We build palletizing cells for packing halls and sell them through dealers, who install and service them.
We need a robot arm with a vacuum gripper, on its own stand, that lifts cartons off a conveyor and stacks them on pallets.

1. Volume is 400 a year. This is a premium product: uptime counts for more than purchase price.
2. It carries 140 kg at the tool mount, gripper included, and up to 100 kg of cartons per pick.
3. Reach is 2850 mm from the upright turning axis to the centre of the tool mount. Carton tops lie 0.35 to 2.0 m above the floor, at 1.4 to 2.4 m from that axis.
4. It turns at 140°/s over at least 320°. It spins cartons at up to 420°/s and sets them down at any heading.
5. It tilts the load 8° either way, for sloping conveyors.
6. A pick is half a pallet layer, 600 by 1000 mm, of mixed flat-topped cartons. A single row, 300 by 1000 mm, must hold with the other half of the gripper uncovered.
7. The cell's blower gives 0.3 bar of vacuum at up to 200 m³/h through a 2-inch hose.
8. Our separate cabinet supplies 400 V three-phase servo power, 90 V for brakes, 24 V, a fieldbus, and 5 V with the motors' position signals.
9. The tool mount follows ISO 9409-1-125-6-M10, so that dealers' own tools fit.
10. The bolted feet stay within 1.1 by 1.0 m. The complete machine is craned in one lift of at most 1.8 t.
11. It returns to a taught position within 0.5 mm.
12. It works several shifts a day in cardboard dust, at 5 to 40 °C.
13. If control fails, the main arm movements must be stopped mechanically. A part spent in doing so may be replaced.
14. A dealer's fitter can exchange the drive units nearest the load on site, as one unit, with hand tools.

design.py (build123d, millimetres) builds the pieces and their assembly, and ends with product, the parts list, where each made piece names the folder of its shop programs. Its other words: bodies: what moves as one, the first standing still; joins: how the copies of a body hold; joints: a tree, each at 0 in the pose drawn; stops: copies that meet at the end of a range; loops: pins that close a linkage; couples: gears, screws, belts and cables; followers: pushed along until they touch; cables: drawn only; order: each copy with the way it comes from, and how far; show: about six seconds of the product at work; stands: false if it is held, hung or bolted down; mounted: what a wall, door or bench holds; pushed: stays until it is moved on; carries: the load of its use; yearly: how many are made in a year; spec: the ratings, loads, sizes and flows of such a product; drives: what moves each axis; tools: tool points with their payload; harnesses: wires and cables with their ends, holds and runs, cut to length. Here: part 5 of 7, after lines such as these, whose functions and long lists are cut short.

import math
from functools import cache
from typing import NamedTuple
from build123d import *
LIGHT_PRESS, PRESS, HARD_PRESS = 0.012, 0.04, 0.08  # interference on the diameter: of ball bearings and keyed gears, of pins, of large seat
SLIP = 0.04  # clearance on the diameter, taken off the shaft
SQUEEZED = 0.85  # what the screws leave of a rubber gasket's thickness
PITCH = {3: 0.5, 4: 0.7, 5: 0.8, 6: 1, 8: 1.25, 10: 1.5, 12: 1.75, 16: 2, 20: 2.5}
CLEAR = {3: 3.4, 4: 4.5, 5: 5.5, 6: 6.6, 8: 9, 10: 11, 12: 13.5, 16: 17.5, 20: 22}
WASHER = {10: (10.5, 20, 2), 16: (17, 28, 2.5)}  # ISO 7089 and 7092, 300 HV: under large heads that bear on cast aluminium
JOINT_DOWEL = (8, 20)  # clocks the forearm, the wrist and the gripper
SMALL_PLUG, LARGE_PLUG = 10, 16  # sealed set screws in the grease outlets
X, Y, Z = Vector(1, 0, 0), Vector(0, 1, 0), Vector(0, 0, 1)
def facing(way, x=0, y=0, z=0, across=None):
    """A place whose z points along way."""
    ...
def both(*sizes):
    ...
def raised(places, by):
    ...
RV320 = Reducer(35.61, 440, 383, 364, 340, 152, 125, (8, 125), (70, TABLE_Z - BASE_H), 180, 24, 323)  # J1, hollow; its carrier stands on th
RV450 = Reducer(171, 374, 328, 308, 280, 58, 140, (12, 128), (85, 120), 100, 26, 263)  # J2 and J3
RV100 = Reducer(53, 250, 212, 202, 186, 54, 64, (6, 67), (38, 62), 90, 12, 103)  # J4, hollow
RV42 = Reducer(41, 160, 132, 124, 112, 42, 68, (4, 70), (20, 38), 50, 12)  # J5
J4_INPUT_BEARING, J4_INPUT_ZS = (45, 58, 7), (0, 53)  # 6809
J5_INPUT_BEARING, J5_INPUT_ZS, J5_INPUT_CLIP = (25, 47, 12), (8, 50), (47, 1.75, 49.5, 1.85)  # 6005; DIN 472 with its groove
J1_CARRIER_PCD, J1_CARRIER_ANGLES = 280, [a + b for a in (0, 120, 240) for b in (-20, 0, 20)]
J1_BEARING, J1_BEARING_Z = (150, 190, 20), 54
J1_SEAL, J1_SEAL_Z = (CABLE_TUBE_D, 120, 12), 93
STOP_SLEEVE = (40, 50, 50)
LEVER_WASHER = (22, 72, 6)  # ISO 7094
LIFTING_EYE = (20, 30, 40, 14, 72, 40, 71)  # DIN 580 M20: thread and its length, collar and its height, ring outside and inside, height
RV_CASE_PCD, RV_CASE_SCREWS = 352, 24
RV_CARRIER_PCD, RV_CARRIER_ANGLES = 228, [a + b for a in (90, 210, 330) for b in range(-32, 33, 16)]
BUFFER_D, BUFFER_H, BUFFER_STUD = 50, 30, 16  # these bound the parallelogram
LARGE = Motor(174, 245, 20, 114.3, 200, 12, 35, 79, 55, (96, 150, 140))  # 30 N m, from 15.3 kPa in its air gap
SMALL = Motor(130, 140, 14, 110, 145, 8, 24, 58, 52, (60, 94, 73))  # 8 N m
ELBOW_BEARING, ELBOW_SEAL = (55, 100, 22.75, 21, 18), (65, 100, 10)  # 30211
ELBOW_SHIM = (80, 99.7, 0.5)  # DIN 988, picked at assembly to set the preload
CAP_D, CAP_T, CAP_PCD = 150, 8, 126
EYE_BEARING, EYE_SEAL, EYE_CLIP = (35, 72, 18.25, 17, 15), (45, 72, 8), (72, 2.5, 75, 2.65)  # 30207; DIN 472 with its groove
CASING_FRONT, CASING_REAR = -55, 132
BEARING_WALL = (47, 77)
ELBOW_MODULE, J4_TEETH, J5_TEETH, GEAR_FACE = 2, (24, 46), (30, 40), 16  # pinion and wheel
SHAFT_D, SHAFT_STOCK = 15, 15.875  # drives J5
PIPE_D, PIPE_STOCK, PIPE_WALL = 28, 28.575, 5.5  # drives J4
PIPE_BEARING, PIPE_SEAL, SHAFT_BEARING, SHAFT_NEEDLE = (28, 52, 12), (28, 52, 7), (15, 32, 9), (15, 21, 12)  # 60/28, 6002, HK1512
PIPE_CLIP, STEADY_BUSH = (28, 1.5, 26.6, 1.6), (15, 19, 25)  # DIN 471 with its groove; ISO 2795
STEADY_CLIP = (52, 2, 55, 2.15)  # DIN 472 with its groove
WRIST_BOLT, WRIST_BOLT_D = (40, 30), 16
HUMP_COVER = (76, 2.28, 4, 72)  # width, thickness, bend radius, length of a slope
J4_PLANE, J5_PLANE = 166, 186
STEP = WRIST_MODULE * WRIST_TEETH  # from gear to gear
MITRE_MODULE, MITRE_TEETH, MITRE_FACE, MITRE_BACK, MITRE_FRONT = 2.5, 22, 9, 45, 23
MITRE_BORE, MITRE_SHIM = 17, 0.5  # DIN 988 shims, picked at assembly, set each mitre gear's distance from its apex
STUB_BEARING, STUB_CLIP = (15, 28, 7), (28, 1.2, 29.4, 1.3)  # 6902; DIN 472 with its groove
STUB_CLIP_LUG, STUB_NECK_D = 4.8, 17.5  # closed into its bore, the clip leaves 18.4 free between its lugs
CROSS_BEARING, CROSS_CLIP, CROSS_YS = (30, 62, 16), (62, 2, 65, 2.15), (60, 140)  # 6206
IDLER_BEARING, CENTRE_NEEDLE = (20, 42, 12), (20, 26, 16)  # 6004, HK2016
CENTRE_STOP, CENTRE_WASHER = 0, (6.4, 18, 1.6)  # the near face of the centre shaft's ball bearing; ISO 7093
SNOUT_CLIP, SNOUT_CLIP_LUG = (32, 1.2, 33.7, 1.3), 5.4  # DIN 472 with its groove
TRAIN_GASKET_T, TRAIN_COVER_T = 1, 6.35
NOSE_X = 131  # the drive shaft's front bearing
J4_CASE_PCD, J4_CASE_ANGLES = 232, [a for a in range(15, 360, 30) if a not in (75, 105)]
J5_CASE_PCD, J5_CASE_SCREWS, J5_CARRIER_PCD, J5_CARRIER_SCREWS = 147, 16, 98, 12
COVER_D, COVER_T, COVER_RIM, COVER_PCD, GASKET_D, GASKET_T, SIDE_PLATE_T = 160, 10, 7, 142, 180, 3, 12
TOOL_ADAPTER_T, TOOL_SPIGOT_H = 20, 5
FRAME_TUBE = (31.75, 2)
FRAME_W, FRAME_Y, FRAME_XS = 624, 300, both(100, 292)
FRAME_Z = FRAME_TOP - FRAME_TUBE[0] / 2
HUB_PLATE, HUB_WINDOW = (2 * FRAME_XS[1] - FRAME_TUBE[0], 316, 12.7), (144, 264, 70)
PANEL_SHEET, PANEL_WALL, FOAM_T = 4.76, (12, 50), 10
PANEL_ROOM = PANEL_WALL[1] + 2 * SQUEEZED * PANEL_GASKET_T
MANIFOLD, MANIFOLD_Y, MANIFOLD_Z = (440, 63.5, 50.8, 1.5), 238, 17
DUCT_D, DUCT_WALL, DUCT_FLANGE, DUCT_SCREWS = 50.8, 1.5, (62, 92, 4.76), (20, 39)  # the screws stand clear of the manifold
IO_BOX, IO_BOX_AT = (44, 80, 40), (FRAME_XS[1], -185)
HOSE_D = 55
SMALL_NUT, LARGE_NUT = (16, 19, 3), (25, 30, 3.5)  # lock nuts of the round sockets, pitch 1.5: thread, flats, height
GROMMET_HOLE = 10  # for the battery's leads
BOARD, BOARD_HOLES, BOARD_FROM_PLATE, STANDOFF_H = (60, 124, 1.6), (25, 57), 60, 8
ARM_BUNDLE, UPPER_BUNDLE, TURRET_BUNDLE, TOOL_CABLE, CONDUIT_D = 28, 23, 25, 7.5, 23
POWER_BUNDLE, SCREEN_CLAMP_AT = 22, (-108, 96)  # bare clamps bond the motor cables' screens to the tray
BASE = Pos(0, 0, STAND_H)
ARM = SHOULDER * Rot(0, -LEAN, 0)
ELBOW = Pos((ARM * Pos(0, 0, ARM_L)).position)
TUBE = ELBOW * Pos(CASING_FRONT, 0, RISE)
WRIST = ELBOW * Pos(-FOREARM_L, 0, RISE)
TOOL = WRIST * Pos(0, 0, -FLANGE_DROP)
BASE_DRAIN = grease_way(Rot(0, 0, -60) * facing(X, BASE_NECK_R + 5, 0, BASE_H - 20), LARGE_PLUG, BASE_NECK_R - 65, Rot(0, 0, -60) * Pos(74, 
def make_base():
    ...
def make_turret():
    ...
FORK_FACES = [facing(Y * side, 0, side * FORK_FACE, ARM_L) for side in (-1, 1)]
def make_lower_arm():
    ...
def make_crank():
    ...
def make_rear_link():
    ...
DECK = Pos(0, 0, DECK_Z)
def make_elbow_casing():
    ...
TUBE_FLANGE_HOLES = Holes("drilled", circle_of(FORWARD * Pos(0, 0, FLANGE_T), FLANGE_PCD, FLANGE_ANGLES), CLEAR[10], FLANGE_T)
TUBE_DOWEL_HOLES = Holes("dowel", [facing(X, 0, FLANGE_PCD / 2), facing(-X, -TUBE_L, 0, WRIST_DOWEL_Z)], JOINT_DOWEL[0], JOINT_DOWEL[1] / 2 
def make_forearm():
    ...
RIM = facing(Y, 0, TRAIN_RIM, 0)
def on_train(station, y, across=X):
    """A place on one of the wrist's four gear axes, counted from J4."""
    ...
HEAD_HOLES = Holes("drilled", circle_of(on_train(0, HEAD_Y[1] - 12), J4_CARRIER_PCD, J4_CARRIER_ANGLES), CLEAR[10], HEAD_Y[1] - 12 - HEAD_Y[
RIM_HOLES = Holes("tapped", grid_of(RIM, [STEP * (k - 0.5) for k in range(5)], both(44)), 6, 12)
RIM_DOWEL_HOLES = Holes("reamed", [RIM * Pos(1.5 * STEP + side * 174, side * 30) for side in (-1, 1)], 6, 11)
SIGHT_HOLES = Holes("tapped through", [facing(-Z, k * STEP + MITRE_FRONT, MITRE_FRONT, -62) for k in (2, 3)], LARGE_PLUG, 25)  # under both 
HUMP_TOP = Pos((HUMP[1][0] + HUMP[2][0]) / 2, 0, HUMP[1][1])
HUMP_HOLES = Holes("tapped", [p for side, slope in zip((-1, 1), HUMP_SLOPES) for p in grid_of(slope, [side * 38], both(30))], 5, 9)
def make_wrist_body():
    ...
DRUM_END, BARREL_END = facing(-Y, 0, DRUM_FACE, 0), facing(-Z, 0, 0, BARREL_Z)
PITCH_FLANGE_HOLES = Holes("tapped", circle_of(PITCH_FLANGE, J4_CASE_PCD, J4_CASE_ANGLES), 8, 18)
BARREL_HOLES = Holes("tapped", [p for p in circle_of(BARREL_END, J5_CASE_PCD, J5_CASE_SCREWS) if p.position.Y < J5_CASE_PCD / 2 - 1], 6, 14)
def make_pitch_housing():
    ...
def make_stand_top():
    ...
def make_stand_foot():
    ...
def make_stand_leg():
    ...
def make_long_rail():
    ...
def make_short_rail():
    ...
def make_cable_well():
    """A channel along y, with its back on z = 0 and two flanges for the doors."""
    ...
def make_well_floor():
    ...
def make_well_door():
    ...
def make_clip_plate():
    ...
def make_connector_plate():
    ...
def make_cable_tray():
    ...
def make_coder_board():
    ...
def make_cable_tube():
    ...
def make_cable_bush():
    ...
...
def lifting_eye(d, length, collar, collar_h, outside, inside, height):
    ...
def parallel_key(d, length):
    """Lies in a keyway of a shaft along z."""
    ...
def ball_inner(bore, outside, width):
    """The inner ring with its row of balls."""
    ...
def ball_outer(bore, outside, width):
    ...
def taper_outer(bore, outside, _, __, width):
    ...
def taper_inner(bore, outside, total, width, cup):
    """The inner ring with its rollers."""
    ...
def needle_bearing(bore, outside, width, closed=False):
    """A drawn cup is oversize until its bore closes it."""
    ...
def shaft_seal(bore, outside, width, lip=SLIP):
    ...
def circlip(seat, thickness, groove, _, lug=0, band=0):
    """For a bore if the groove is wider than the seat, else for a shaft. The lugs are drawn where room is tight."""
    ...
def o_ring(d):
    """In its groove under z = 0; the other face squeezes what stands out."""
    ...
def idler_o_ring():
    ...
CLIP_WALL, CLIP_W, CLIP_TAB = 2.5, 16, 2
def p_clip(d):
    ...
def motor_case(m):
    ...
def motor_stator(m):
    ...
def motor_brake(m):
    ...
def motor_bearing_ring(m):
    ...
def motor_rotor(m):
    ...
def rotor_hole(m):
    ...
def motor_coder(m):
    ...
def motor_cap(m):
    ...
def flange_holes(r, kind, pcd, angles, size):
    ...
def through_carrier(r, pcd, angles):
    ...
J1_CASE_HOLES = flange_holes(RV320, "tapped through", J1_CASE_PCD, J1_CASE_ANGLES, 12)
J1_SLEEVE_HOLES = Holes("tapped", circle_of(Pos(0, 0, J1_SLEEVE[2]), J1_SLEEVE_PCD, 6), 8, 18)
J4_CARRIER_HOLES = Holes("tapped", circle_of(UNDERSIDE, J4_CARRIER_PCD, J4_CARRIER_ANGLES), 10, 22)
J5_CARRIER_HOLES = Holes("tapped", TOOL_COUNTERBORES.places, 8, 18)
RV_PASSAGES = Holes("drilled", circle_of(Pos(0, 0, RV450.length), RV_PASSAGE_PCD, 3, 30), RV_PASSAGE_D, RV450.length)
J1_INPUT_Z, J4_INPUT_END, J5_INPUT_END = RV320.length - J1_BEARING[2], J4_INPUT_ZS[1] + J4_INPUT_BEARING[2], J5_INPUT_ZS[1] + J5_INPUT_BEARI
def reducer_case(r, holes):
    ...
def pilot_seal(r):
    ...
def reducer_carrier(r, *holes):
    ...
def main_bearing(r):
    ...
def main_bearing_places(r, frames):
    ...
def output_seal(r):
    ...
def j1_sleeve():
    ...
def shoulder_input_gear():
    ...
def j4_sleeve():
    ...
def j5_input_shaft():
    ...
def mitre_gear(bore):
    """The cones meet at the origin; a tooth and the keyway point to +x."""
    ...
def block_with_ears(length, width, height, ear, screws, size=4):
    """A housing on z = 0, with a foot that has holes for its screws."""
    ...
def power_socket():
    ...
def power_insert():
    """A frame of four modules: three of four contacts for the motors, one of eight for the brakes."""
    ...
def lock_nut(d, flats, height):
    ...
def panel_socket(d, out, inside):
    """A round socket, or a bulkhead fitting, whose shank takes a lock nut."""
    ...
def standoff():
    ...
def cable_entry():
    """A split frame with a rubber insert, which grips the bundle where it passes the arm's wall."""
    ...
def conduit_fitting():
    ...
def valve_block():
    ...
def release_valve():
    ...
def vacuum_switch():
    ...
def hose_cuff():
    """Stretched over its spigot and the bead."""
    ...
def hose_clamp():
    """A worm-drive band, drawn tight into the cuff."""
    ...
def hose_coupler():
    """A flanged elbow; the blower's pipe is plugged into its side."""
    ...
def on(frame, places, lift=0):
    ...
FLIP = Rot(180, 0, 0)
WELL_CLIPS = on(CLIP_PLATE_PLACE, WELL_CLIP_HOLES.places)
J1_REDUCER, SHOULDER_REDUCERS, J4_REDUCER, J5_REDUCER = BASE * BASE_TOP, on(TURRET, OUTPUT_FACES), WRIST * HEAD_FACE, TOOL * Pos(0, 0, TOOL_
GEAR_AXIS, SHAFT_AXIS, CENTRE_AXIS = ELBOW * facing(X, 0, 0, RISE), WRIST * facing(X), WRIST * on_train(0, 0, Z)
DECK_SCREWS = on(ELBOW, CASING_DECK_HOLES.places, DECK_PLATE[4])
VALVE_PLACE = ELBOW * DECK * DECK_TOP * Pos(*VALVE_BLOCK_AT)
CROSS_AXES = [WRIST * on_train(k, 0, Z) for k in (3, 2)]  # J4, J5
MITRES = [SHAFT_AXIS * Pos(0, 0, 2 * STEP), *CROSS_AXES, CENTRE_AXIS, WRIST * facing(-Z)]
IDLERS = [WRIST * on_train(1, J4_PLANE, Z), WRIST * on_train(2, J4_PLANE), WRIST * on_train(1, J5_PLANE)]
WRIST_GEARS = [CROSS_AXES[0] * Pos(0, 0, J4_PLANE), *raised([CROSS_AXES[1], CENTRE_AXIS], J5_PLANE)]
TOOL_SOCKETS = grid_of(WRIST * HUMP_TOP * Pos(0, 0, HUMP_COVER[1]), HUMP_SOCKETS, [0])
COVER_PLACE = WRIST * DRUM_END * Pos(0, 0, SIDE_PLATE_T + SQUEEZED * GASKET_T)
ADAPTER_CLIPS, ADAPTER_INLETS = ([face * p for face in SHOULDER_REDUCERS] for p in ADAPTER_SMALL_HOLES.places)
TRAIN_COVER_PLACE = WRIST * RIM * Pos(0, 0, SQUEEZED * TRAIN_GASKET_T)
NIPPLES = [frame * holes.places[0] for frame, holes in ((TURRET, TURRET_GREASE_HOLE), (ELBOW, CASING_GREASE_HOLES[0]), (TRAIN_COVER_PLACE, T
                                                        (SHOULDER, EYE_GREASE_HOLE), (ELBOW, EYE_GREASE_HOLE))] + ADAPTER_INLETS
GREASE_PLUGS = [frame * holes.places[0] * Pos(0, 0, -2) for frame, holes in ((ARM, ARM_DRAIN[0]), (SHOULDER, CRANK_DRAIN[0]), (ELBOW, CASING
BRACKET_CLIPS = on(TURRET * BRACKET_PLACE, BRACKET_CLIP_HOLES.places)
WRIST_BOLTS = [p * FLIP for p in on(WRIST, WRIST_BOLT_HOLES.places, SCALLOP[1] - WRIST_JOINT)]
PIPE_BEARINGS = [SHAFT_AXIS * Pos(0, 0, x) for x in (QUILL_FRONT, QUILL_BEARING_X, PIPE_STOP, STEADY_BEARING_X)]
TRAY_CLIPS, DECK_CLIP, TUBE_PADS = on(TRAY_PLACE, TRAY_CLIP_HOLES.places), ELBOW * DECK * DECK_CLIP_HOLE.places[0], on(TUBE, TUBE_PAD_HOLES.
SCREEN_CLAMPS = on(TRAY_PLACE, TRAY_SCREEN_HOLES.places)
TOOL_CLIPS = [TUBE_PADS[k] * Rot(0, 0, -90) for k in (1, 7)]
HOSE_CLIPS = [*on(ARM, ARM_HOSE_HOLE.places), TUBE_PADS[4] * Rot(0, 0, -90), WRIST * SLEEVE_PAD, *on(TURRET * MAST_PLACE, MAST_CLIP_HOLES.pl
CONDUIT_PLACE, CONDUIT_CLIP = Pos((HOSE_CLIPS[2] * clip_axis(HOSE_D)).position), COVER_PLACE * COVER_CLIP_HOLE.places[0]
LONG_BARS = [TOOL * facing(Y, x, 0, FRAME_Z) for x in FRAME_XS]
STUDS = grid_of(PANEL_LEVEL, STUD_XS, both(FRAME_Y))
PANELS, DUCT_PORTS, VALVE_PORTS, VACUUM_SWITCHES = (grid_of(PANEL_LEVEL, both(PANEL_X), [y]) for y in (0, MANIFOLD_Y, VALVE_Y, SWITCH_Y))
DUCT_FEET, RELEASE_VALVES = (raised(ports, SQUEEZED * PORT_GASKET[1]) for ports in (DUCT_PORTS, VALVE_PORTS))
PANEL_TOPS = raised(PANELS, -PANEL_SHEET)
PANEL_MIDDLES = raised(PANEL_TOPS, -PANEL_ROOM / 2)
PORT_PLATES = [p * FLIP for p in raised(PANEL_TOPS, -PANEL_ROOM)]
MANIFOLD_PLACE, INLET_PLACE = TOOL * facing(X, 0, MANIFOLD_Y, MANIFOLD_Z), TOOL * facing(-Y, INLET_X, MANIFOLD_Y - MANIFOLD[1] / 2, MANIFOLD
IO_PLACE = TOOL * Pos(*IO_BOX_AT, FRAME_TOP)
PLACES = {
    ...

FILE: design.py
    "Shaft circlip": [SHAFT_AXIS * Pos(0, 0, x) for x in (STUB_BEARING_BACK, J5_WHEEL_X - DRIVE_CLIP[1])],
    "Pipe circlip": [SHAFT_AXIS * Pos(0, 0, x) for x in (PIPE_STOP - PIPE_CLIP[1], WHEEL_STOP)],
    "Pipe bearing inner ring": PIPE_BEARINGS,
    "Pipe bearing outer ring": PIPE_BEARINGS,
    "Pipe seal": [GEAR_AXIS * Pos(0, 0, BEARING_WALL[0] + 3)],
    "Shaft needle bearing": [SHAFT_AXIS * Pos(0, 0, x) for x in (QUILL_BEARING_X, PIPE_END - SHAFT_NEEDLE[2])],
    "Deck plate": [ELBOW * DECK],
    "Deck screw": DECK_SCREWS[2:],
    "Eye bolt": DECK_SCREWS[:1],
    "Post stud": raised(DECK_SCREWS[1:2], 18),
    "Hose post": DECK_SCREWS[1:2],
    "Valve block": [VALVE_PLACE],
    "Valve block screw": on(ELBOW * DECK, DECK_VALVE_HOLES.places, 56),
    "Forearm": [TUBE],
    "Forearm screw": on(TUBE, TUBE_FLANGE_HOLES.places, WASHER[10][2]),
    "Forearm washer": on(TUBE, TUBE_FLANGE_HOLES.places),
    "Forearm dowel": on(TUBE, TUBE_DOWEL_HOLES.places, -JOINT_DOWEL[1] / 2),
    # wrist
    "Wrist body": [WRIST],
    "Wrist bolt": raised(WRIST_BOLTS, WASHER[WRIST_BOLT_D][2]),
    "Wrist washer": WRIST_BOLTS,
    "Quill": [SHAFT_AXIS],
    "J4 stub": [SHAFT_AXIS],
    "J5 stub": [SHAFT_AXIS],
    "Stub bearing inner ring": raised([SHAFT_AXIS], STUB_BEARING_X),
    "Stub bearing outer ring": raised([SHAFT_AXIS], STUB_BEARING_X),
    "Stub circlip": raised([SHAFT_AXIS], STUB_BEARING_X - STUB_CLIP[1]),
    "Nose needle bearing": [SHAFT_AXIS * Pos(0, 0, NOSE_X - 1)],
    "Mitre gear": MITRES,
    "Pipe mitre gear": [SHAFT_AXIS * Pos(0, 0, 3 * STEP)],
    "Mitre shim": raised(MITRES, MITRE_BACK),
    "Pipe shim": raised([SHAFT_AXIS], 3 * STEP + MITRE_BACK),
    "J4 cross shaft": CROSS_AXES[:1],
    "J5 cross shaft": CROSS_AXES[1:],
    "Cross bearing inner ring": [axis * Pos(0, 0, y) for axis in CROSS_AXES for y in CROSS_YS],
    "Cross bearing outer ring": [axis * Pos(0, 0, y) for axis in CROSS_AXES for y in CROSS_YS],
    "Cross circlip": raised(CROSS_AXES, CROSS_YS[1] + CROSS_BEARING[2]),
    "Centre shaft": [CENTRE_AXIS],
    "Wrist gear": WRIST_GEARS,
    "Gear circlip": raised(WRIST_GEARS, GEAR_FACE),
    "Sleeve gear": [WRIST * on_train(0, J4_PLANE)],
    "Sleeve snap ring": [WRIST * on_train(0, J4_PLANE + GEAR_FACE)],
    "Idler gear": IDLERS,
    "Idler bearing inner ring": IDLERS,
    "Idler bearing outer ring": IDLERS,
    "Idler pin": [WRIST * on_train(1, 0)],
    "Idler O-ring": [WRIST * on_train(1, sum(IDLER_GROOVE[1:]) / 2)],

    "Gear spacer": [WRIST * on_train(k, J5_PLANE - SPACER_T) for k in (1, 2)],
    "Idler circlip": [WRIST * on_train(1, IDLER_TOP)],
    "Centre circlip": [CENTRE_AXIS * Pos(0, 0, CENTRE_STOP + SHAFT_BEARING[2])],
    "Centre washer": [CENTRE_AXIS * Pos(0, 0, CENTRE_STOP) * FLIP],
    "Centre screw": [CENTRE_AXIS * Pos(0, 0, CENTRE_STOP - CENTRE_WASHER[2]) * FLIP],
    "Shaft key": raised(MITRES, MITRE_KEY[0]) + [SHAFT_AXIS * Pos((SHAFT_D - MITRE_BORE) / 2, 0, SHAFT_KEYWAYS[0][1])],
    "Gear key": raised(CROSS_AXES[:1], J4_KEYWAYS[1][1]) + raised([CROSS_AXES[1], CENTRE_AXIS], J5_KEYWAYS[1][1]),
    "Pipe key": [SHAFT_AXIS * Pos(0, 0, middle) for _, middle, _ in J4_STUB_KEYWAYS + PIPE_KEYWAYS],
    "Train gasket": [WRIST * RIM],
    "Train cover": [TRAIN_COVER_PLACE],
    "Train cover dowel": on(WRIST, RIM_DOWEL_HOLES.places, -9),
    "Train cover screw": on(WRIST, RIM_HOLES.places, SQUEEZED * TRAIN_GASKET_T + TRAIN_COVER_T),
    "Hump cover": [WRIST * HUMP_TOP],
    "Hump cover screw": on(WRIST, HUMP_HOLES.places, HUMP_COVER[1]),
    "Tool socket": TOOL_SOCKETS,
    "J4 reducer case": [J4_REDUCER],
    "J4 reducer carrier": [J4_REDUCER],
    "J4 main bearing": main_bearing_places(RV100, [J4_REDUCER]),
    "J4 output seal": raised([J4_REDUCER], RV100.case[0]),
    "J4 case O-ring": [J4_REDUCER],
    "J4 carrier O-ring": [J4_REDUCER * FLIP],
    "J4 input sleeve": [J4_REDUCER],
    "J4 input bearing inner ring": [J4_REDUCER * Pos(0, 0, z) for z in J4_INPUT_ZS],
    "J4 input bearing outer ring": [J4_REDUCER * Pos(0, 0, z) for z in J4_INPUT_ZS],
    "Centre needle bearing": [CENTRE_AXIS * Pos(0, 0, J4_PLANE)],
    "J4 carrier screw": on(WRIST, HEAD_HOLES.places, WASHER[10][2]),
    "J4 carrier washer": on(WRIST, HEAD_HOLES.places),
    "J4 case screw": on(WRIST, PITCH_FLANGE_HOLES.places, RV100.flange[1] - RV100.flange[0]),
    "Pitch housing": [WRIST],
    "Side plate": [WRIST * DRUM_END],
    "Shaft bearing inner ring": [CENTRE_AXIS * Pos(0, 0, CENTRE_STOP), GEAR_AXIS * Pos(0, 0, CASING_REAR)],
    "Shaft bearing outer ring": [CENTRE_AXIS * Pos(0, 0, CENTRE_STOP), GEAR_AXIS * Pos(0, 0, CASING_REAR)],
    "Cover gasket": on(WRIST, [DRUM_END], SIDE_PLATE_T),
    "Wrist cover": [COVER_PLACE],
    "Wrist cover screw": on(COVER_PLACE, COVER_HOLES.places),
    "J5 reducer case": [J5_REDUCER],
    "J5 reducer carrier": [J5_REDUCER],
    "J5 main bearing": main_bearing_places(RV42, [J5_REDUCER]),
    "J5 output seal": raised([J5_REDUCER], RV42.case[0]),
    "J5 case O-ring": [J5_REDUCER],
    "J5 input shaft": [J5_REDUCER],
    "J5 input bearing inner ring": [J5_REDUCER * Pos(0, 0, z) for z in J5_INPUT_ZS],
    "J5 input bearing outer ring": [J5_REDUCER * Pos(0, 0, z) for z in J5_INPUT_ZS],
    "J5 input circlip": raised([J5_REDUCER], J5_INPUT_END),
    "J5 case screw": on(WRIST, BARREL_HOLES.places, RV42.flange[1] - RV42.flange[0]),
    "Tool flange": [TOOL],
    "Tool flange screw": on(TOOL, TOOL_CARRIER_HOLES.places),
    # grease fittings and clips
    "Grease nipple": NIPPLES,
    "Grease plug": GREASE_PLUGS + on(ARM, FORK_FACES, CAP_T),
    "Drain plug": on(BASE, BASE_DRAIN[0].places, -3) + on(WRIST, SIGHT_HOLES.places, -3),
    "Arm harness clip": [TRAY_CLIPS[0], ADAPTER_CLIPS[0], BRACKET_CLIPS[0], WELL_CLIPS[0]],
    "Upper harness clip": [DECK_CLIP],
    "Turret harness clip": [TRAY_CLIPS[1], ADAPTER_CLIPS[1], BRACKET_CLIPS[1], WELL_CLIPS[1]],
    "Screen clamp": SCREEN_CLAMPS,
    "Conduit clip": [CONDUIT_CLIP],
    "Tool cable clip": TOOL_CLIPS,
    "Hose clip": HOSE_CLIPS,
    "Conduit fitting": [CONDUIT_PLACE],
    "Clip screw": raised([*TRAY_CLIPS, *ADAPTER_CLIPS, DECK_CLIP, *TOOL_CLIPS, *HOSE_CLIPS, *BRACKET_CLIPS, *WELL_CLIPS, *SCREEN_CLAMPS], CLIP_TAB),
    "Conduit clip screw": raised([CONDUIT_CLIP], CLIP_TAB),
    # gripper
    "Tool dowel": on(TOOL, TOOL_DOWEL_HOLE.places, -16),
    "Tool adapter": [TOOL],
    "Hub plate": [TOOL * Pos(0, 0, -TOOL_ADAPTER_T - HUB_PLATE[2])],
    "Hub dowel": on(TOOL, HUB_DOWEL_HOLES.places, -JOINT_DOWEL[1] / 2),
    "Hub screw": on(TOOL, HUB_SCREW_HOLES.places),
    "Gripper screw": on(TOOL, GRIPPER_SCREW_HOLES.places),
    "Cross bar": [TOOL * facing(X, 0, y, FRAME_Z) for y in both(FRAME_Y)],
    "Hub bar": LONG_BARS[:2],
    "Long bar": LONG_BARS[2:],
    "Hanger": STUDS,
    "Hanger screw": raised(STUDS, HANGER_L + FRAME_TUBE[1]),
    "Panel top": PANEL_TOPS,
    "Panel post": [top * Pos(*xy, -PANEL_ROOM) for top in PANEL_TOPS for xy in POST_XY],
    "Long wall": [p * facing(-Y * side, side * WALL_X, across=X * side) for p in PANEL_MIDDLES for side in (-1, 1)],
    "Short wall": [p * facing(X * side, 0, side * WALL_Y, across=Y * side) for p in PANEL_MIDDLES for side in (-1, 1)],
    "Corner post": [p * Pos(*xy) for p in PANEL_MIDDLES for xy in CORNER_XY],
    "Panel gasket": [p * side * Pos(0, 0, PANEL_WALL[1] / 2) for p in PANEL_MIDDLES for side in (FLIP, Pos())],
    "Port plate": PORT_PLATES,
    "Panel screw": [p for top, plate in zip(PANEL_TOPS, PORT_PLATES) for p in on(plate, PORT_PLATE_HOLES.places) + on(top, PANEL_SCREW_HOLES.places)],
    "Foam pad": raised(PORT_PLATES, PANEL_SHEET),
    "Port gasket": VALVE_PORTS,
    "Duct gasket": DUCT_PORTS,
    "Manifold": [MANIFOLD_PLACE],
    "Manifold cap": [MANIFOLD_PLACE * end * Pos(0, 0, MANIFOLD[0] / 2) for end in (Pos(), FLIP)],
    "Duct": raised(DUCT_FEET, DUCT_FLANGE[2]),
    "Duct flange": DUCT_FEET,
    "Inlet": [INLET_PLACE],
    "Duct screw": [p for foot in DUCT_FEET for p in on(foot, DUCT_SCREW_PLACES, DUCT_FLANGE[2])],
    "Release valve": RELEASE_VALVES,
    "Release valve screw": [p for foot in RELEASE_VALVES for p in on(foot, VALVE_SCREW_PLACES, 5)],
    "Vacuum switch": VACUUM_SWITCHES,
    "Junction box": [IO_PLACE],
    "Junction box screw": on(LONG_BARS[1], HUB_BAR_HOLES.places, 4),
}


def placed(name, piece):
    return [place * piece for place in PLACES[name]]


if __name__ == "__main__":
    assembly = Compound(children=[
        *placed("Stand foot", make_stand_foot()),  # Stand foot
        *placed("Stand leg", make_stand_leg()),  # Stand leg
        *placed("Long rail", make_long_rail()),  # Long rail
        *placed("Short rail", make_short_rail()),  # Short rail
        *placed("Stand top", make_stand_top()),  # Stand top
        *placed("Cable well", make_cable_well()),  # Cable well
        *placed("Well floor", make_well_floor()),  # Well floor
        *placed("Clip plate", make_clip_plate()),  # Clip plate
        *placed("Well door", make_well_door()),  # Well door
        *placed("Door screw", cap_screw(4, 8)),  # Door screw
        *placed("Base", make_base()),  # Base
        *placed("Base bolt", cap_screw(20, 65)),  # Base bolt
        *placed("Cable tube", make_cable_tube()),  # Cable tube
        *placed("Cable bush", make_cable_bush()),  # Cable bush
        *placed("Stop lever", make_stop_lever()),  # Stop lever
        *placed("Lever screw", cap_screw(20, 35)),  # Lever screw
        *placed("Lever washer", ring(*LEVER_WASHER)),  # Lever washer
        *placed("Lifting eye", lifting_eye(*LIFTING_EYE)),  # Lifting eye
        *placed("Connector plate", make_connector_plate()),  # Connector plate
        *placed("Cable tray", make_cable_tray()),  # Cable tray
        *placed("Connector plate screw", cap_screw(6, 16)),  # Connector plate screw
        *placed("Power socket", power_socket()),  # Power socket
        *placed("Power insert", power_insert()),  # Power insert
        *placed("Battery box", block_with_ears(96, 40, 70, 4, [(x, 0) for x in both(53)])),  # Battery box
        *placed("Battery grommet", plain([(14, -2, 0), (GROMMET_HOLE, 0, 6)], [(5, -2, 6)])),  # Battery grommet
        *placed("Socket screw", cap_screw(4, 10)),  # Socket screw
        *placed("Signal socket", panel_socket(LARGE_NUT[0], 24, 10)),  # Signal socket
        *placed("Bus socket", panel_socket(SMALL_NUT[0], 16, 20)),  # Bus socket
        *placed("Large lock nut", lock_nut(*LARGE_NUT)),  # Large lock nut
        *placed("Small lock nut", lock_nut(*SMALL_NUT)),  # Small lock nut
        *placed("Air inlet", panel_socket(SMALL_NUT[0], 16, 12)),  # Air inlet
        *placed("Earth washer", ring(6.4, 12, 1.6)),  # Earth washer
        *placed("Earth screw", cap_screw(6, 10)),  # Earth screw
        *placed("Coder board", make_coder_board()),  # Coder board
        *placed("Board standoff", standoff()),  # Board standoff
        *placed("Board screw", cap_screw(3, 6)),  # Board screw
        *placed("Hose coupler", hose_coupler()),  # Hose coupler
        *placed("Coupler screw", cap_screw(8, 20)),  # Coupler screw
        *placed("Hose cuff", hose_cuff()),  # Hose cuff
        *placed("Hose clamp", hose_clamp()),  # Hose clamp
        *placed("J1 reducer case", reducer_case(RV320, J1_CASE_HOLES)),  # J1 reducer case
        *placed("J1 reducer carrier", reducer_carrier(RV320, *through_carrier(RV320, J1_CARRIER_PCD, J1_CARRIER_ANGLES))),  # J1 reducer carrier
        *placed("J1 main bearing", main_bearing(RV320)),  # J1 main bearing
        *placed("J1 output seal", output_seal(RV320)),  # J1 output seal
        *placed("J1 case O-ring", pilot_seal(RV320)),  # J1 case O-ring
        *placed("J1 carrier O-ring", o_ring(RV320.face_seal)),  # J1 carrier O-ring
        *placed("J1 input sleeve", j1_sleeve()),  # J1 input sleeve
        *placed("J1 input bearing inner ring", ball_inner(*J1_BEARING)),  # J1 input bearing inner ring
        *placed("J1 input bearing outer ring", ball_outer(*J1_BEARING)),  # J1 input bearing outer ring
        *placed("J1 carrier screw", cap_screw(16, 130)),  # J1 carrier screw
        *placed("Centre gear", make_centre_gear()),  # Centre gear
        *placed("Centre gear screw", cap_screw(8, 65)),  # Centre gear screw
        *placed("Centre gear bearing inner ring", ball_inner(*J1_BEARING)),  # Centre gear bearing inner ring
        *placed("Centre gear bearing outer ring", ball_outer(*J1_BEARING)),  # Centre gear bearing outer ring
        *placed("Turret", make_turret()),  # Turret
        *placed("Table screw", cap_screw(12, 100)),  # Table screw
        *placed("Stop pin", make_stop_pin()),  # Stop pin
        *placed("Stop sleeve", ring(0.97 * STOP_SLEEVE[0], *STOP_SLEEVE[1:])),  # Stop sleeve
        *placed("Harness bracket", make_harness_bracket()),  # Harness bracket
        *placed("Bracket screw", cap_screw(8, 20)),  # Bracket screw
        *placed("Hose mast", make_hose_mast()),  # Hose mast
        *placed("Mast screw", cap_screw(10, 25)),  # Mast screw
        *placed("Cable tube seal", shaft_seal(*J1_SEAL)),  # Cable tube seal
        *placed("J1 pinion", make_j1_pinion()),  # J1 pinion
        *placed("Pinion washer", ring(13.5, 44, 4)),  # Pinion washer
        *placed("Pinion screw", cap_screw(12, 30)),  # Pinion screw
        *placed("Large motor case", motor_case(LARGE)),  # Large motor case
        *placed("Large motor stator", motor_stator(LARGE)),  # Large motor stator
        *placed("Large motor rotor", motor_rotor(LARGE)),  # Large motor rotor
        *placed("Large motor bearing", motor_bearing_ring(LARGE)),  # Large motor bearing
        *placed("Large motor brake", motor_brake(LARGE)),  # Large motor brake
        *placed("Large motor encoder", motor_coder(LARGE)),  # Large motor encoder
        *placed("Large motor cap", motor_cap(LARGE)),  # Large motor cap
        *placed("Large motor O-ring", o_ring(LARGE.pilot + 9)),  # Large motor O-ring
        *placed("Large motor screw", cap_screw(12, 40)),  # Large motor screw
        *placed("Shoulder reducer case", reducer_case(RV450, flange_holes(RV450, "drilled", RV_CASE_PCD, RV_CASE_SCREWS, CLEAR[12]))),  # Shoulder reducer case
        *placed("Shoulder reducer carrier", reducer_carrier(RV450, RV_PASSAGES, *through_carrier(RV450, RV_CARRIER_PCD, RV_CARRIER_ANGLES))),  # Shoulder reducer carrier
        *placed("Shoulder main bearing", main_bearing(RV450)),  # Shoulder main bearing
        *placed("Shoulder output seal", output_seal(RV450)),  # Shoulder output seal
        *placed("Shoulder case O-ring", pilot_seal(RV450)),  # Shoulder case O-ring
        *placed("Shoulder carrier O-ring", o_ring(RV450.face_seal)),  # Shoulder carrier O-ring
        *placed("Shoulder input gear", shoulder_input_gear()),  # Shoulder input gear
        *placed("Input gear screw", cap_screw(12, 40)),  # Input gear screw
        *placed("Shoulder carrier screw", cap_screw(16, 150)),  # Shoulder carrier screw
        *placed("Motor adapter", make_motor_adapter()),  # Motor adapter
        *placed("Adapter screw", cap_screw(12, 80)),  # Adapter screw
        *placed("Lower arm", make_lower_arm()),  # Lower arm
        *placed("Crank", make_crank()),  # Crank
        *placed("Buffer", buffer()),  # Buffer
        *placed("Buffer block", buffer_block()),  # Buffer block
        *placed("Buffer block screw", cap_screw(8, 20)),  # Buffer block screw
        *placed("Rear link", make_rear_link()),  # Rear link
        *placed("Link pin", make_link_pin()),  # Link pin
        *placed("Pin spacer", make_pin_spacer()),  # Pin spacer
        *placed("Preload spacer", make_preload_spacer()),  # Preload spacer
        *placed("Pin screw", cap_screw(16, 40)),  # Pin screw
        *placed("Eye circlip", circlip(*EYE_CLIP)),  # Eye circlip
        *placed("Eye bearing inner ring", taper_inner(*EYE_BEARING)),  # Eye bearing inner ring
        *placed("Eye bearing outer ring", taper_outer(*EYE_BEARING)),  # Eye bearing outer ring
        *placed("Eye seal", shaft_seal(*EYE_SEAL)),  # Eye seal
        *placed("Elbow shaft", make_elbow_shaft()),  # Elbow shaft
        *placed("Elbow bearing inner ring", taper_inner(*ELBOW_BEARING)),  # Elbow bearing inner ring
        *placed("Elbow bearing outer ring", taper_outer(*ELBOW_BEARING)),  # Elbow bearing outer ring
        *placed("Elbow seal", shaft_seal(*ELBOW_SEAL)),  # Elbow seal
        *placed("Elbow shim", ring(*ELBOW_SHIM)),  # Elbow shim
        *placed("Elbow cap", make_elbow_cap()),  # Elbow cap
        *placed("Elbow cap screw", countersunk_screw(8, 20)),  # Elbow cap screw
        *placed("Cable entry", cable_entry()),  # Cable entry
        *placed("Cable entry screw", cap_screw(6, 20)),  # Cable entry screw
        *placed("Elbow casing", make_elbow_casing()),  # Elbow casing
        *placed("Fixture hole plug", set_screw(8, 10)),  # Fixture hole plug
        *placed("Casing screw", cap_screw(8, 8)),  # Casing screw
        *placed("Motor plate", make_motor_plate()),  # Motor plate
        *placed("Motor plate dowel", dowel(6, 16)),  # Motor plate dowel
        *placed("Wrist motor case", motor_case(SMALL)),  # Wrist motor case
        *placed("Wrist motor stator", motor_stator(SMALL)),  # Wrist motor stator
        *placed("Wrist motor rotor", motor_rotor(SMALL)),  # Wrist motor rotor
        *placed("Wrist motor bearing", motor_bearing_ring(SMALL)),  # Wrist motor bearing
        *placed("Wrist motor brake", motor_brake(SMALL)),  # Wrist motor brake
        *placed("Wrist motor encoder", motor_coder(SMALL)),  # Wrist motor encoder
        *placed("Wrist motor cap", motor_cap(SMALL)),  # Wrist motor cap
        *placed("Wrist motor O-ring", o_ring(SMALL.pilot + 9)),  # Wrist motor O-ring
        *placed("Long motor screw", cap_screw(8, 50)),  # Long motor screw
        *placed("Short motor screw", cap_screw(8, 30)),  # Short motor screw
        *placed("J4 pinion", make_j4_pinion()),  # J4 pinion
        *placed("J5 pinion", make_j5_pinion()),  # J5 pinion
        *placed("Wrist pinion washer", ring(*PINION_WASHER)),  # Wrist pinion washer
        *placed("Wrist pinion screw", cap_screw(8, 20)),  # Wrist pinion screw
        *placed("J4 wheel", make_j4_wheel()),  # J4 wheel
        *placed("J5 wheel", make_j5_wheel()),  # J5 wheel
        *placed("Drive shaft", make_drive_shaft()),  # Drive shaft
        *placed("Drive pipe", make_drive_pipe()),  # Drive pipe
        *placed("Steady bush", ring(STEADY_BUSH[0] + SLIP, STEADY_BUSH[1] + PRESS, STEADY_BUSH[2])),  # Steady bush
        *placed("Steady housing", make_steady_housing()),  # Steady housing
        *placed("Steady circlip", circlip(*STEADY_CLIP)),  # Steady circlip
        *placed("Shaft coupling", make_shaft_coupling()),  # Shaft coupling
        *placed("Pipe coupling", make_pipe_coupling()),  # Pipe coupling
        *placed("Shaft circlip", circlip(*DRIVE_CLIP)),  # Shaft circlip
        *placed("Pipe circlip", circlip(*PIPE_CLIP)),  # Pipe circlip
        *placed("Pipe bearing inner ring", ball_inner(*PIPE_BEARING)),  # Pipe bearing inner ring
        *placed("Pipe bearing outer ring", ball_outer(*PIPE_BEARING)),  # Pipe bearing outer ring
        *placed("Pipe seal", shaft_seal(*PIPE_SEAL)),  # Pipe seal
        *placed("Shaft needle bearing", needle_bearing(*SHAFT_NEEDLE)),  # Shaft needle bearing
        *placed("Deck plate", make_deck_plate()),  # Deck plate
        *placed("Deck screw", cap_screw(8, 16)),  # Deck screw
        *placed("Eye bolt", eye_bolt()),  # Eye bolt
        *placed("Post stud", plain([(8, -35, 0)])),  # Post stud
        *placed("Hose post", make_hose_post()),  # Hose post
        *placed("Valve block", valve_block()),  # Valve block
        *placed("Valve block screw", cap_screw(4, 60)),  # Valve block screw
        *placed("Forearm", make_forearm()),  # Forearm
        *placed("Forearm screw", cap_screw(10, 35)),  # Forearm screw
        *placed("Forearm washer", ring(*WASHER[10])),  # Forearm washer
        *placed("Forearm dowel", dowel(*JOINT_DOWEL)),  # Forearm dowel
        *placed("Wrist body", make_wrist_body()),  # Wrist body
        *placed("Wrist bolt", cap_screw(WRIST_BOLT_D, 65)),  # Wrist bolt
        *placed("Wrist washer", ring(*WASHER[WRIST_BOLT_D])),  # Wrist washer
        *placed("Quill", make_quill()),  # Quill
        *placed("J4 stub", make_j4_stub()),  # J4 stub
        *placed("J5 stub", make_j5_stub()),  # J5 stub
        *placed("Stub bearing inner ring", ball_inner(*STUB_BEARING)),  # Stub bearing inner ring
        *placed("Stub bearing outer ring", ball_outer(*STUB_BEARING)),  # Stub bearing outer ring
        *placed("Stub circlip", circlip(*STUB_CLIP, STUB_CLIP_LUG)),  # Stub circlip
        *placed("Nose needle bearing", needle_bearing(*SHAFT_NEEDLE, closed=True)),  # Nose needle bearing
        *placed("Mitre gear", mitre_gear(MITRE_BORE)),  # Mitre gear
        *placed("Pipe mitre gear", mitre_gear(PIPE_D)),  # Pipe mitre gear
        *placed("Mitre shim", ring(MITRE_BORE + 0.1, 24, MITRE_SHIM)),  # Mitre shim
        *placed("Pipe shim", ring(PIPE_D + 0.1, 40, MITRE_SHIM)),  # Pipe shim
        *placed("J4 cross shaft", make_j4_cross_shaft()),  # J4 cross shaft
        *placed("J5 cross shaft", make_j5_cross_shaft()),  # J5 cross shaft
        *placed("Cross bearing inner ring", ball_inner(*CROSS_BEARING)),  # Cross bearing inner ring
        *placed("Cross bearing outer ring", ball_outer(*CROSS_BEARING)),  # Cross bearing outer ring
        *placed("Cross circlip", circlip(*CROSS_CLIP)),  # Cross circlip
        *placed("Centre shaft", make_centre_shaft()),  # Centre shaft
        *placed("Wrist gear", make_wrist_gear()),  # Wrist gear
        *placed("Gear circlip", circlip(*SHAFT_CLIP)),  # Gear circlip
        *placed("Sleeve gear", make_sleeve_gear()),  # Sleeve gear
        *placed("Sleeve snap ring", circlip(*SLEEVE_CLIP, band=SLEEVE_CLIP_BAND)),  # Sleeve snap ring
        *placed("Idler gear", make_idler_gear()),  # Idler gear
        *placed("Idler bearing inner ring", ball_inner(*IDLER_BEARING)),  # Idler bearing inner ring
        *placed("Idler bearing outer ring", ball_outer(*IDLER_BEARING)),  # Idler bearing outer ring
        *placed("Idler pin", make_idler_pin()),  # Idler pin
        *placed("Idler O-ring", idler_o_ring()),  # Idler O-ring
        *placed("Gear spacer", make_gear_spacer()),  # Gear spacer
        *placed("Idler circlip", circlip(*SHAFT_CLIP)),  # Idler circlip
        *placed("Centre circlip", circlip(*SNOUT_CLIP, SNOUT_CLIP_LUG)),  # Centre circlip
        *placed("Centre washer", ring(*CENTRE_WASHER)),  # Centre washer
        *placed("Centre screw", cap_screw(6, 12)),  # Centre screw
        *placed("Shaft key", parallel_key(MITRE_BORE, MITRE_KEY[1])),  # Shaft key
        *placed("Gear key", parallel_key(20, J4_KEYWAYS[1][2])),  # Gear key
        *placed("Pipe key", parallel_key(PIPE_D, MITRE_KEY[1])),  # Pipe key
        *placed("Train gasket", make_train_gasket()),  # Train gasket
        *placed("Train cover", make_train_cover()),  # Train cover
        *placed("Train cover dowel", dowel(6, 16)),  # Train cover dowel
        *placed("Train cover screw", cap_screw(6, 16)),  # Train cover screw
        *placed("Hump cover", make_hump_cover()),  # Hump cover
        *placed("Hump cover screw", cap_screw(5, 10)),  # Hump cover screw
        *placed("Tool socket", panel_socket(SMALL_NUT[0], 16, 8)),  # Tool socket
        *placed("J4 reducer case", reducer_case(RV100, flange_holes(RV100, "drilled", J4_CASE_PCD, [-a for a in J4_CASE_ANGLES], CLEAR[8]))),  # J4 reducer case
        *placed("J4 reducer carrier", reducer_carrier(RV100, J4_CARRIER_HOLES)),  # J4 reducer carrier
        *placed("J4 main bearing", main_bearing(RV100)),  # J4 main bearing
        *placed("J4 output seal", output_seal(RV100)),  # J4 output seal
        *placed("J4 case O-ring", pilot_seal(RV100)),  # J4 case O-ring
        *placed("J4 carrier O-ring", o_ring(RV100.face_seal)),  # J4 carrier O-ring
        *placed("J4 input sleeve", j4_sleeve()),  # J4 input sleeve
        *placed("J4 input bearing inner ring", ball_inner(*J4_INPUT_BEARING)),  # J4 input bearing inner ring
        *placed("J4 input bearing outer ring", ball_outer(*J4_INPUT_BEARING)),  # J4 input bearing outer ring
        *placed("Centre needle bearing", needle_bearing(*CENTRE_NEEDLE)),  # Centre needle bearing
        *placed("J4 carrier screw", cap_screw(10, 40)),  # J4 carrier screw
        *placed("J4 carrier washer", ring(*WASHER[10])),  # J4 carrier washer
        *placed("J4 case screw", cap_screw(8, 40)),  # J4 case screw
        *placed("Pitch housing", make_pitch_housing()),  # Pitch housing
        *placed("Side plate", make_side_plate()),  # Side plate
        *placed("Shaft bearing inner ring", ball_inner(*SHAFT_BEARING)),  # Shaft bearing inner ring
        *placed("Shaft bearing outer ring", ball_outer(*SHAFT_BEARING)),  # Shaft bearing outer ring
        *placed("Cover gasket", make_cover_gasket()),  # Cover gasket
        *placed("Wrist cover", make_wrist_cover()),  # Wrist cover
        *placed("Wrist cover screw", cap_screw(6, 30)),  # Wrist cover screw
        *placed("J5 reducer case", reducer_case(RV42, flange_holes(RV42, "drilled", J5_CASE_PCD, J5_CASE_SCREWS, CLEAR[6]))),  # J5 reducer case
        *placed("J5 reducer carrier", reducer_carrier(RV42, J5_CARRIER_HOLES)),  # J5 reducer carrier
        *placed("J5 main bearing", main_bearing(RV42)),  # J5 main bearing
        *placed("J5 output seal", output_seal(RV42)),  # J5 output seal
        *placed("J5 case O-ring", pilot_seal(RV42)),  # J5 case O-ring
        *placed("J5 input shaft", j5_input_shaft()),  # J5 input shaft
        *placed("J5 input bearing inner ring", ball_inner(*J5_INPUT_BEARING)),  # J5 input bearing inner ring
        *placed("J5 input bearing outer ring", ball_outer(*J5_INPUT_BEARING)),  # J5 input bearing outer ring

        *placed("J5 input circlip", circlip(*J5_INPUT_CLIP)),  # J5 input circlip
        *placed("J5 case screw", cap_screw(6, 30)),  # J5 case screw
        *placed("Tool flange", make_tool_flange()),  # Tool flange
        *placed("Tool flange screw", cap_screw(8, 25)),  # Tool flange screw
        *placed("Grease nipple", grease_nipple()),  # Grease nipple
        *placed("Grease plug", set_screw(SMALL_PLUG, SMALL_PLUG)),  # Grease plug
        *placed("Drain plug", set_screw(LARGE_PLUG, LARGE_PLUG)),  # Drain plug
        *placed("Arm harness clip", p_clip(ARM_BUNDLE)),  # Arm harness clip
        *placed("Upper harness clip", p_clip(UPPER_BUNDLE)),  # Upper harness clip
        *placed("Turret harness clip", p_clip(TURRET_BUNDLE)),  # Turret harness clip
        *placed("Screen clamp", p_clip(POWER_BUNDLE)),  # Screen clamp
        *placed("Conduit clip", p_clip(CONDUIT_D)),  # Conduit clip
        *placed("Tool cable clip", p_clip(TOOL_CABLE)),  # Tool cable clip
        *placed("Hose clip", p_clip(HOSE_D)),  # Hose clip
        *placed("Conduit fitting", conduit_fitting()),  # Conduit fitting
        *placed("Clip screw", cap_screw(6, 10)),  # Clip screw
        *placed("Conduit clip screw", cap_screw(6, 8)),  # Conduit clip screw
        *placed("Tool dowel", dowel(10, 24)),  # Tool dowel
        *placed("Tool adapter", make_tool_adapter()),  # Tool adapter
        *placed("Hub plate", make_hub_plate()),  # Hub plate
        *placed("Hub dowel", dowel(*JOINT_DOWEL)),  # Hub dowel
        *placed("Hub screw", cap_screw(10, 25)),  # Hub screw
        *placed("Gripper screw", cap_screw(10, 25)),  # Gripper screw
        *placed("Cross bar", make_cross_bar()),  # Cross bar
        *placed("Hub bar", make_hub_bar()),  # Hub bar
        *placed("Long bar", make_long_bar()),  # Long bar
        *placed("Hanger", make_hanger()),  # Hanger
        *placed("Hanger screw", cap_screw(8, 90)),  # Hanger screw
        *placed("Panel top", make_panel_top()),  # Panel top
        *placed("Panel post", make_panel_post()),  # Panel post
        *placed("Long wall", make_long_wall()),  # Long wall
        *placed("Short wall", make_short_wall()),  # Short wall
        *placed("Corner post", make_corner_post()),  # Corner post
        *placed("Panel gasket", make_panel_gasket()),  # Panel gasket
        *placed("Port plate", make_port_plate()),  # Port plate
        *placed("Panel screw", countersunk_screw(4, 16)),  # Panel screw
        *placed("Foam pad", make_foam_pad()),  # Foam pad
        *placed("Port gasket", make_port_gasket()),  # Port gasket
        *placed("Duct gasket", make_duct_gasket()),  # Duct gasket
        *placed("Manifold", make_manifold()),  # Manifold
        *placed("Manifold cap", make_manifold_cap()),  # Manifold cap
        *placed("Duct", make_duct()),  # Duct
        *placed("Duct flange", make_duct_flange()),  # Duct flange
        *placed("Inlet", make_inlet()),  # Inlet
        *placed("Duct screw", cap_screw(4, 10)),  # Duct screw
        *placed("Release valve", release_valve()),  # Release valve
        *placed("Release valve screw", cap_screw(4, 10)),  # Release valve screw
        *placed("Vacuum switch", vacuum_switch()),  # Vacuum switch
        *placed("Junction box", block_with_ears(*IO_BOX, 4, [(0, y) for y in both(IO_BOX[1] / 2 + 6)], 3)),  # Junction box
        *placed("Junction box screw", cap_screw(3, 8)),  # Junction box screw
    ])


# ================================================================ materials, finishes and bought units
IRON, CAST_ALLOY, ALLOY, SHEET_ALLOY, PROFILE_ALLOY, BRASS = "ductile iron", "aluminium A356", "aluminium 6061-T6", "aluminium 5052-H32", "aluminium 6063-T6", "brass C360"
MILD, STEEL, TOUGH_STEEL, GEAR_STEEL, RACE = "mild steel S235", "steel C45", "alloy steel 42CrMo4", "case-hardening steel 16MnCr5", "bearing steel 100Cr6"
DUCTILE_STEEL, WEAR_STEEL = "structural steel S355", "wear steel 450 HB"
YELLOW, AMBER, GREY, DARK, BLACK, RED = "#f0c000 paint", "#f0a800 paint", "#555c5e paint", "#33363a paint", "#1c1c1e paint", "#c8281e plastic"
BRIGHT, ZINC, BLACK_STEEL, SILVER, NICKEL, RUBBER, PLASTIC = "steel", "zinc steel", "blackened steel", "aluminium", "nickel", "black rubber", "black plastic"
# The motors are named by their torque at rest, which they give without end, and by their top speed, which they reach with the peak current of each move
LARGE_UNIT = "AC servo motor 400 V 5.5 kW, 30 N m, 4000 rpm, with thermistor, 90 V spring brake of 35 N m and absolute encoder"
SMALL_UNIT = "AC servo motor 400 V 2.5 kW, 8 N m, 4000 rpm, with thermistor, 90 V spring brake of 12 N m and absolute encoder"
# The reducers are built to the robot maker's order: ratings and main sizes are those of the types named, bolt patterns and inputs are its own
J1_UNIT = "hollow cycloidal reducer RV-320C, 3136 N m, with main bearings, seals and an input sleeve on a ball bearing 6830"
SHOULDER_UNIT = "cycloidal reducer RV-450E, 171:1, 4410 N m, with main bearings, seals and input gear"
J4_UNIT = "hollow cycloidal reducer of the RV-100C size, 53:1, 980 N m, with main bearings, seals and an input sleeve in two ball bearings 6809"
J5_UNIT = "cycloidal reducer of the RV-42N size, 41:1, 412 N m, with main bearings, seals and an input shaft in two ball bearings 6005"
POWER_SOCKET = "heavy-duty bulkhead socket, size 16B, with code pins and crimp modules: 12 contacts of 40 A at 830 V, 8 of 16 A"


def made(name, material, finish):
    return {"folder": name.lower().replace(" ", "_"), "material": material, "finish": finish}


def thread(d, end, male, start=0):
    return {"male": male, "d": d, "pitch": PITCH[d], "from": [0, 0, start], "to": [0, 0, end]}


def fine_thread(d, length, male):
    return {"threads": [{"male": male, "d": d, "pitch": 1.5, "from": [0, 0, 0], "to": [0, 0, -length]}]}


def bought(name, material, finish, grams, tapped=None):
    entry = {"bought": name, "material": material, "finish": finish, "grams": grams}
    if tapped:
        entry["threads"] = [thread(tapped.d, 0, False) | {"from": spot(p), "to": spot(p, 0, 0, -tapped.depth)} for p in tapped.places]
    return entry


def spot(place, x=0, y=0, z=0):
    return [round(v, 4) for v in (place * Pos(x, y, z)).position]


def way(place, local=Z):
    return [round(v, 6) for v in (place * Pos(local)).position - place.position]


def every(*names, only=None):
    """The copies of these pieces, or those with the given numbers."""
    return [f"{name}-{k}" for name in names for k in only or range(1, len(PLACES[name]) + 1)]


PIECES = {
    # stand and base
    "Stand foot": made("Stand foot", MILD, GREY),
    "Stand leg": made("Stand leg", MILD, GREY),
    "Long rail": made("Long rail", MILD, GREY),
    "Short rail": made("Short rail", MILD, GREY),
    "Stand top": made("Stand top", MILD, GREY),
    "Cable well": made("Cable well", MILD, GREY),
    "Well floor": made("Well floor", MILD, GREY),
    "Clip plate": made("Clip plate", MILD, GREY),
    "Well door": made("Well door", MILD, GREY),
    "Door screw": {"bought": "ISO4762 M4x8", "finish": ZINC},
    "Base": made("Base", IRON, DARK),
    "Base bolt": {"bought": "ISO4762 M20x65", "finish": BLACK_STEEL},
    "Cable tube": made("Cable tube", STEEL, BRIGHT),
    "Cable bush": made("Cable bush", "acetal (POM)", PLASTIC),
    "Stop lever": made("Stop lever", WEAR_STEEL, DARK),
    "Lever screw": {"bought": "ISO4762 M20x35", "finish": BLACK_STEEL},
    "Lever washer": bought("washer ISO 7094 M20, 72 x 6", STEEL, ZINC, 174),
    "Lifting eye": bought("eye bolt DIN580 M20, 1200 kg, steel C15E, zinc-plated", "forged steel C15E", ZINC, 419) | {"threads": [thread(LIFTING_EYE[0], -LIFTING_EYE[1], True)]},
    "Connector plate": made("Connector plate", MILD, ZINC),
    "Cable tray": made("Cable tray", MILD, ZINC),
    "Connector plate screw": {"bought": "ISO4762 M6x16", "finish": BLACK_STEEL},
    "Power socket": bought(POWER_SOCKET, ALLOY, "grey paint", 140),
    "Power insert": bought(POWER_SOCKET, "PC", "grey plastic", 70),
    "Battery box": bought("battery box with four alkaline cells, 6 V, with leads", "ABS", PLASTIC, 380),
    "Battery grommet": bought("push-in cable grommet for a 10 mm hole", "rubber NBR", RUBBER, 1),
    "Socket screw": {"bought": "ISO4762 M4x10", "finish": BLACK_STEEL},
    "Signal socket": bought("M23 panel socket, 19 pins", BRASS, NICKEL, 50) | fine_thread(LARGE_NUT[0], 10, True),
    "Bus socket": bought("M12 bulkhead feed-through, 5 pins, screened", BRASS, NICKEL, 35) | fine_thread(SMALL_NUT[0], 12, True),
    "Large lock nut": bought("lock nut M25x1.5", BRASS, NICKEL, 9) | fine_thread(*LARGE_NUT[::2], False),
    "Small lock nut": bought("lock nut M16x1.5", BRASS, NICKEL, 3) | fine_thread(*SMALL_NUT[::2], False),
    "Air inlet": bought("bulkhead push-in fitting for 8 mm hose, 10 bar", BRASS, NICKEL, 30) | fine_thread(SMALL_NUT[0], 12, True),
    "Earth washer": {"bought": "ISO7089 M6", "finish": ZINC},
    "Earth screw": {"bought": "ISO4762 M6x10", "finish": ZINC},
    "Coder board": made("Coder board", "FR4", "green plastic"),
    "Board standoff": bought("hexagon standoff M3 x 8, male-female", BRASS, NICKEL, 2) | {"threads": [thread(3, -6, True), thread(3, 2, False, STANDOFF_H)]},
    "Board screw": {"bought": "ISO4762 M3x6", "finish": ZINC},
    "Hose coupler": bought("flanged elbow for 2 inch hose", ALLOY, SILVER, 600),
    "Coupler screw": {"bought": "ISO4762 M8x20", "finish": BLACK_STEEL},
    "Hose cuff": bought("soft end cuff of 2 inch suction hose", "TPU", RUBBER, 20),
    "Hose clamp": bought("worm-drive hose clip DIN 3017, 40 to 60 x 12", STEEL, ZINC, 30),
    # J1 and the turret
    "J1 reducer case": bought(J1_UNIT, STEEL, BLACK_STEEL, 24000, J1_CASE_HOLES),
    "J1 reducer carrier": bought(J1_UNIT, STEEL, BLACK_STEEL, 46000),
    "J1 main bearing": bought(J1_UNIT, RACE, BRIGHT, 2200),
    "J1 output seal": bought(J1_UNIT, "rubber NBR", RUBBER, 70),
    "J1 case O-ring": bought(J1_UNIT, "rubber NBR", RUBBER, 4),
    "J1 carrier O-ring": bought(J1_UNIT, "rubber NBR", RUBBER, 8),
    "J1 input sleeve": bought(J1_UNIT, STEEL, BRIGHT, 5500, J1_SLEEVE_HOLES),
    "J1 input bearing inner ring": bought(J1_UNIT, RACE, BRIGHT, 600),
    "J1 input bearing outer ring": bought(J1_UNIT, RACE, BRIGHT, 550),
    "J1 carrier screw": {"bought": "ISO4762 M16x130", "finish": BLACK_STEEL},
    "Centre gear": made("Centre gear", TOUGH_STEEL, BRIGHT),
    "Centre gear screw": {"bought": "ISO4762 M8x65", "finish": BLACK_STEEL},
    "Centre gear bearing inner ring": bought("sealed ball bearing 6830 C3, 150 x 190 x 20", RACE, BRIGHT, 600),
    "Centre gear bearing outer ring": bought("sealed ball bearing 6830 C3, 150 x 190 x 20", RACE, BRIGHT, 550),
    "Turret": made("Turret", IRON, YELLOW),
    "Table screw": {"bought": "ISO4762 M12x100", "finish": BLACK_STEEL},
    "Stop pin": made("Stop pin", DUCTILE_STEEL, BLACK_STEEL),
    "Stop sleeve": bought("polyurethane buffer sleeve 40 x 50 x 50, 95 Shore A", "TPU", RUBBER, 44),
    "Harness bracket": made("Harness bracket", MILD, ZINC),
    "Bracket screw": {"bought": "ISO4762 M8x20", "finish": BLACK_STEEL},
    "Hose mast": made("Hose mast", MILD, DARK),
    "Mast screw": {"bought": "ISO4762 M10x25", "finish": BLACK_STEEL},
    "Cable tube seal": bought("rotary shaft seal 100 x 120 x 12, type A, NBR", "rubber NBR", RUBBER, 75),
    "J1 pinion": made("J1 pinion", TOUGH_STEEL, BRIGHT),
    "Pinion washer": bought("washer ISO 7094 M12, 44 x 4", STEEL, ZINC, 43),
    "Pinion screw": {"bought": "ISO4762 M12x30", "finish": BLACK_STEEL},
    "Large motor case": bought(LARGE_UNIT, ALLOY, BLACK, 5700),
    "Large motor stator": bought(LARGE_UNIT, "copper", "copper", 11900),
    "Large motor rotor": bought(LARGE_UNIT, STEEL, BRIGHT, 9300, rotor_hole(LARGE)),
    "Large motor bearing": bought(LARGE_UNIT, RACE, BRIGHT, 250),
    "Large motor brake": bought(LARGE_UNIT, STEEL, BLACK_STEEL, 5300),
    "Large motor encoder": bought(LARGE_UNIT, "PC", "green plastic", 250),
    "Large motor cap": bought(LARGE_UNIT, "PA6-GF30", RED, 250),
    "Large motor O-ring": bought("O-ring 120 x 3, NBR", "rubber NBR", RUBBER, 3),
    "Large motor screw": {"bought": "ISO4762 M12x40", "finish": BLACK_STEEL},
    # J2, J3 and the parallelogram
    "Shoulder reducer case": bought(SHOULDER_UNIT, STEEL, BLACK_STEEL, 17000),
    "Shoulder reducer carrier": bought(SHOULDER_UNIT, STEEL, BLACK_STEEL, 44500),
    "Shoulder main bearing": bought(SHOULDER_UNIT, RACE, BRIGHT, 2200),
    "Shoulder output seal": bought(SHOULDER_UNIT, "rubber NBR", RUBBER, 60),
    "Shoulder case O-ring": bought(SHOULDER_UNIT, "rubber NBR", RUBBER, 4),
    "Shoulder carrier O-ring": bought(SHOULDER_UNIT, "rubber NBR", RUBBER, 7),
    "Shoulder input gear": bought(SHOULDER_UNIT, STEEL, BRIGHT, 1900),
    "Input gear screw": {"bought": "ISO4762 M12x40", "finish": BLACK_STEEL},
    "Shoulder carrier screw": {"bought": "ISO4762 M16x150", "finish": BLACK_STEEL},
    "Motor adapter": made("Motor adapter", IRON, YELLOW),
    "Adapter screw": {"bought": "ISO4762 M12x80", "finish": BLACK_STEEL},
    "Lower arm": made("Lower arm", IRON, YELLOW),
    "Crank": made("Crank", IRON, YELLOW),
    "Buffer": bought("polyurethane stop buffer 50 x 30, 90 Shore A, on a steel plate with stud M10", "TPU", RUBBER, 110) | {"threads": [thread(10, -BUFFER_STUD, True)]},
    "Buffer block": bought("polyurethane stop buffer 100 x 60 x 90, 95 Shore A, 2 kJ, bonded to a steel plate with two holes", "TPU", RUBBER, 920),
    "Buffer block screw": {"bought": "ISO4762 M8x20", "finish": BLACK_STEEL},
    "Rear link": made("Rear link", IRON, YELLOW),
    "Link pin": made("Link pin", TOUGH_STEEL, BLACK_STEEL),
    "Pin spacer": made("Pin spacer", STEEL, BRIGHT),
    "Preload spacer": made("Preload spacer", STEEL, BRIGHT),
    "Pin screw": {"bought": "ISO4762 M16x40", "finish": BLACK_STEEL},
    "Eye circlip": bought("bore circlip DIN 472 72 x 2.5", "spring steel", BLACK_STEEL, 18) | {"flexible": True},
    "Eye bearing inner ring": bought("taper roller bearing 30207, 35 x 72 x 18.25", RACE, BRIGHT, 210),
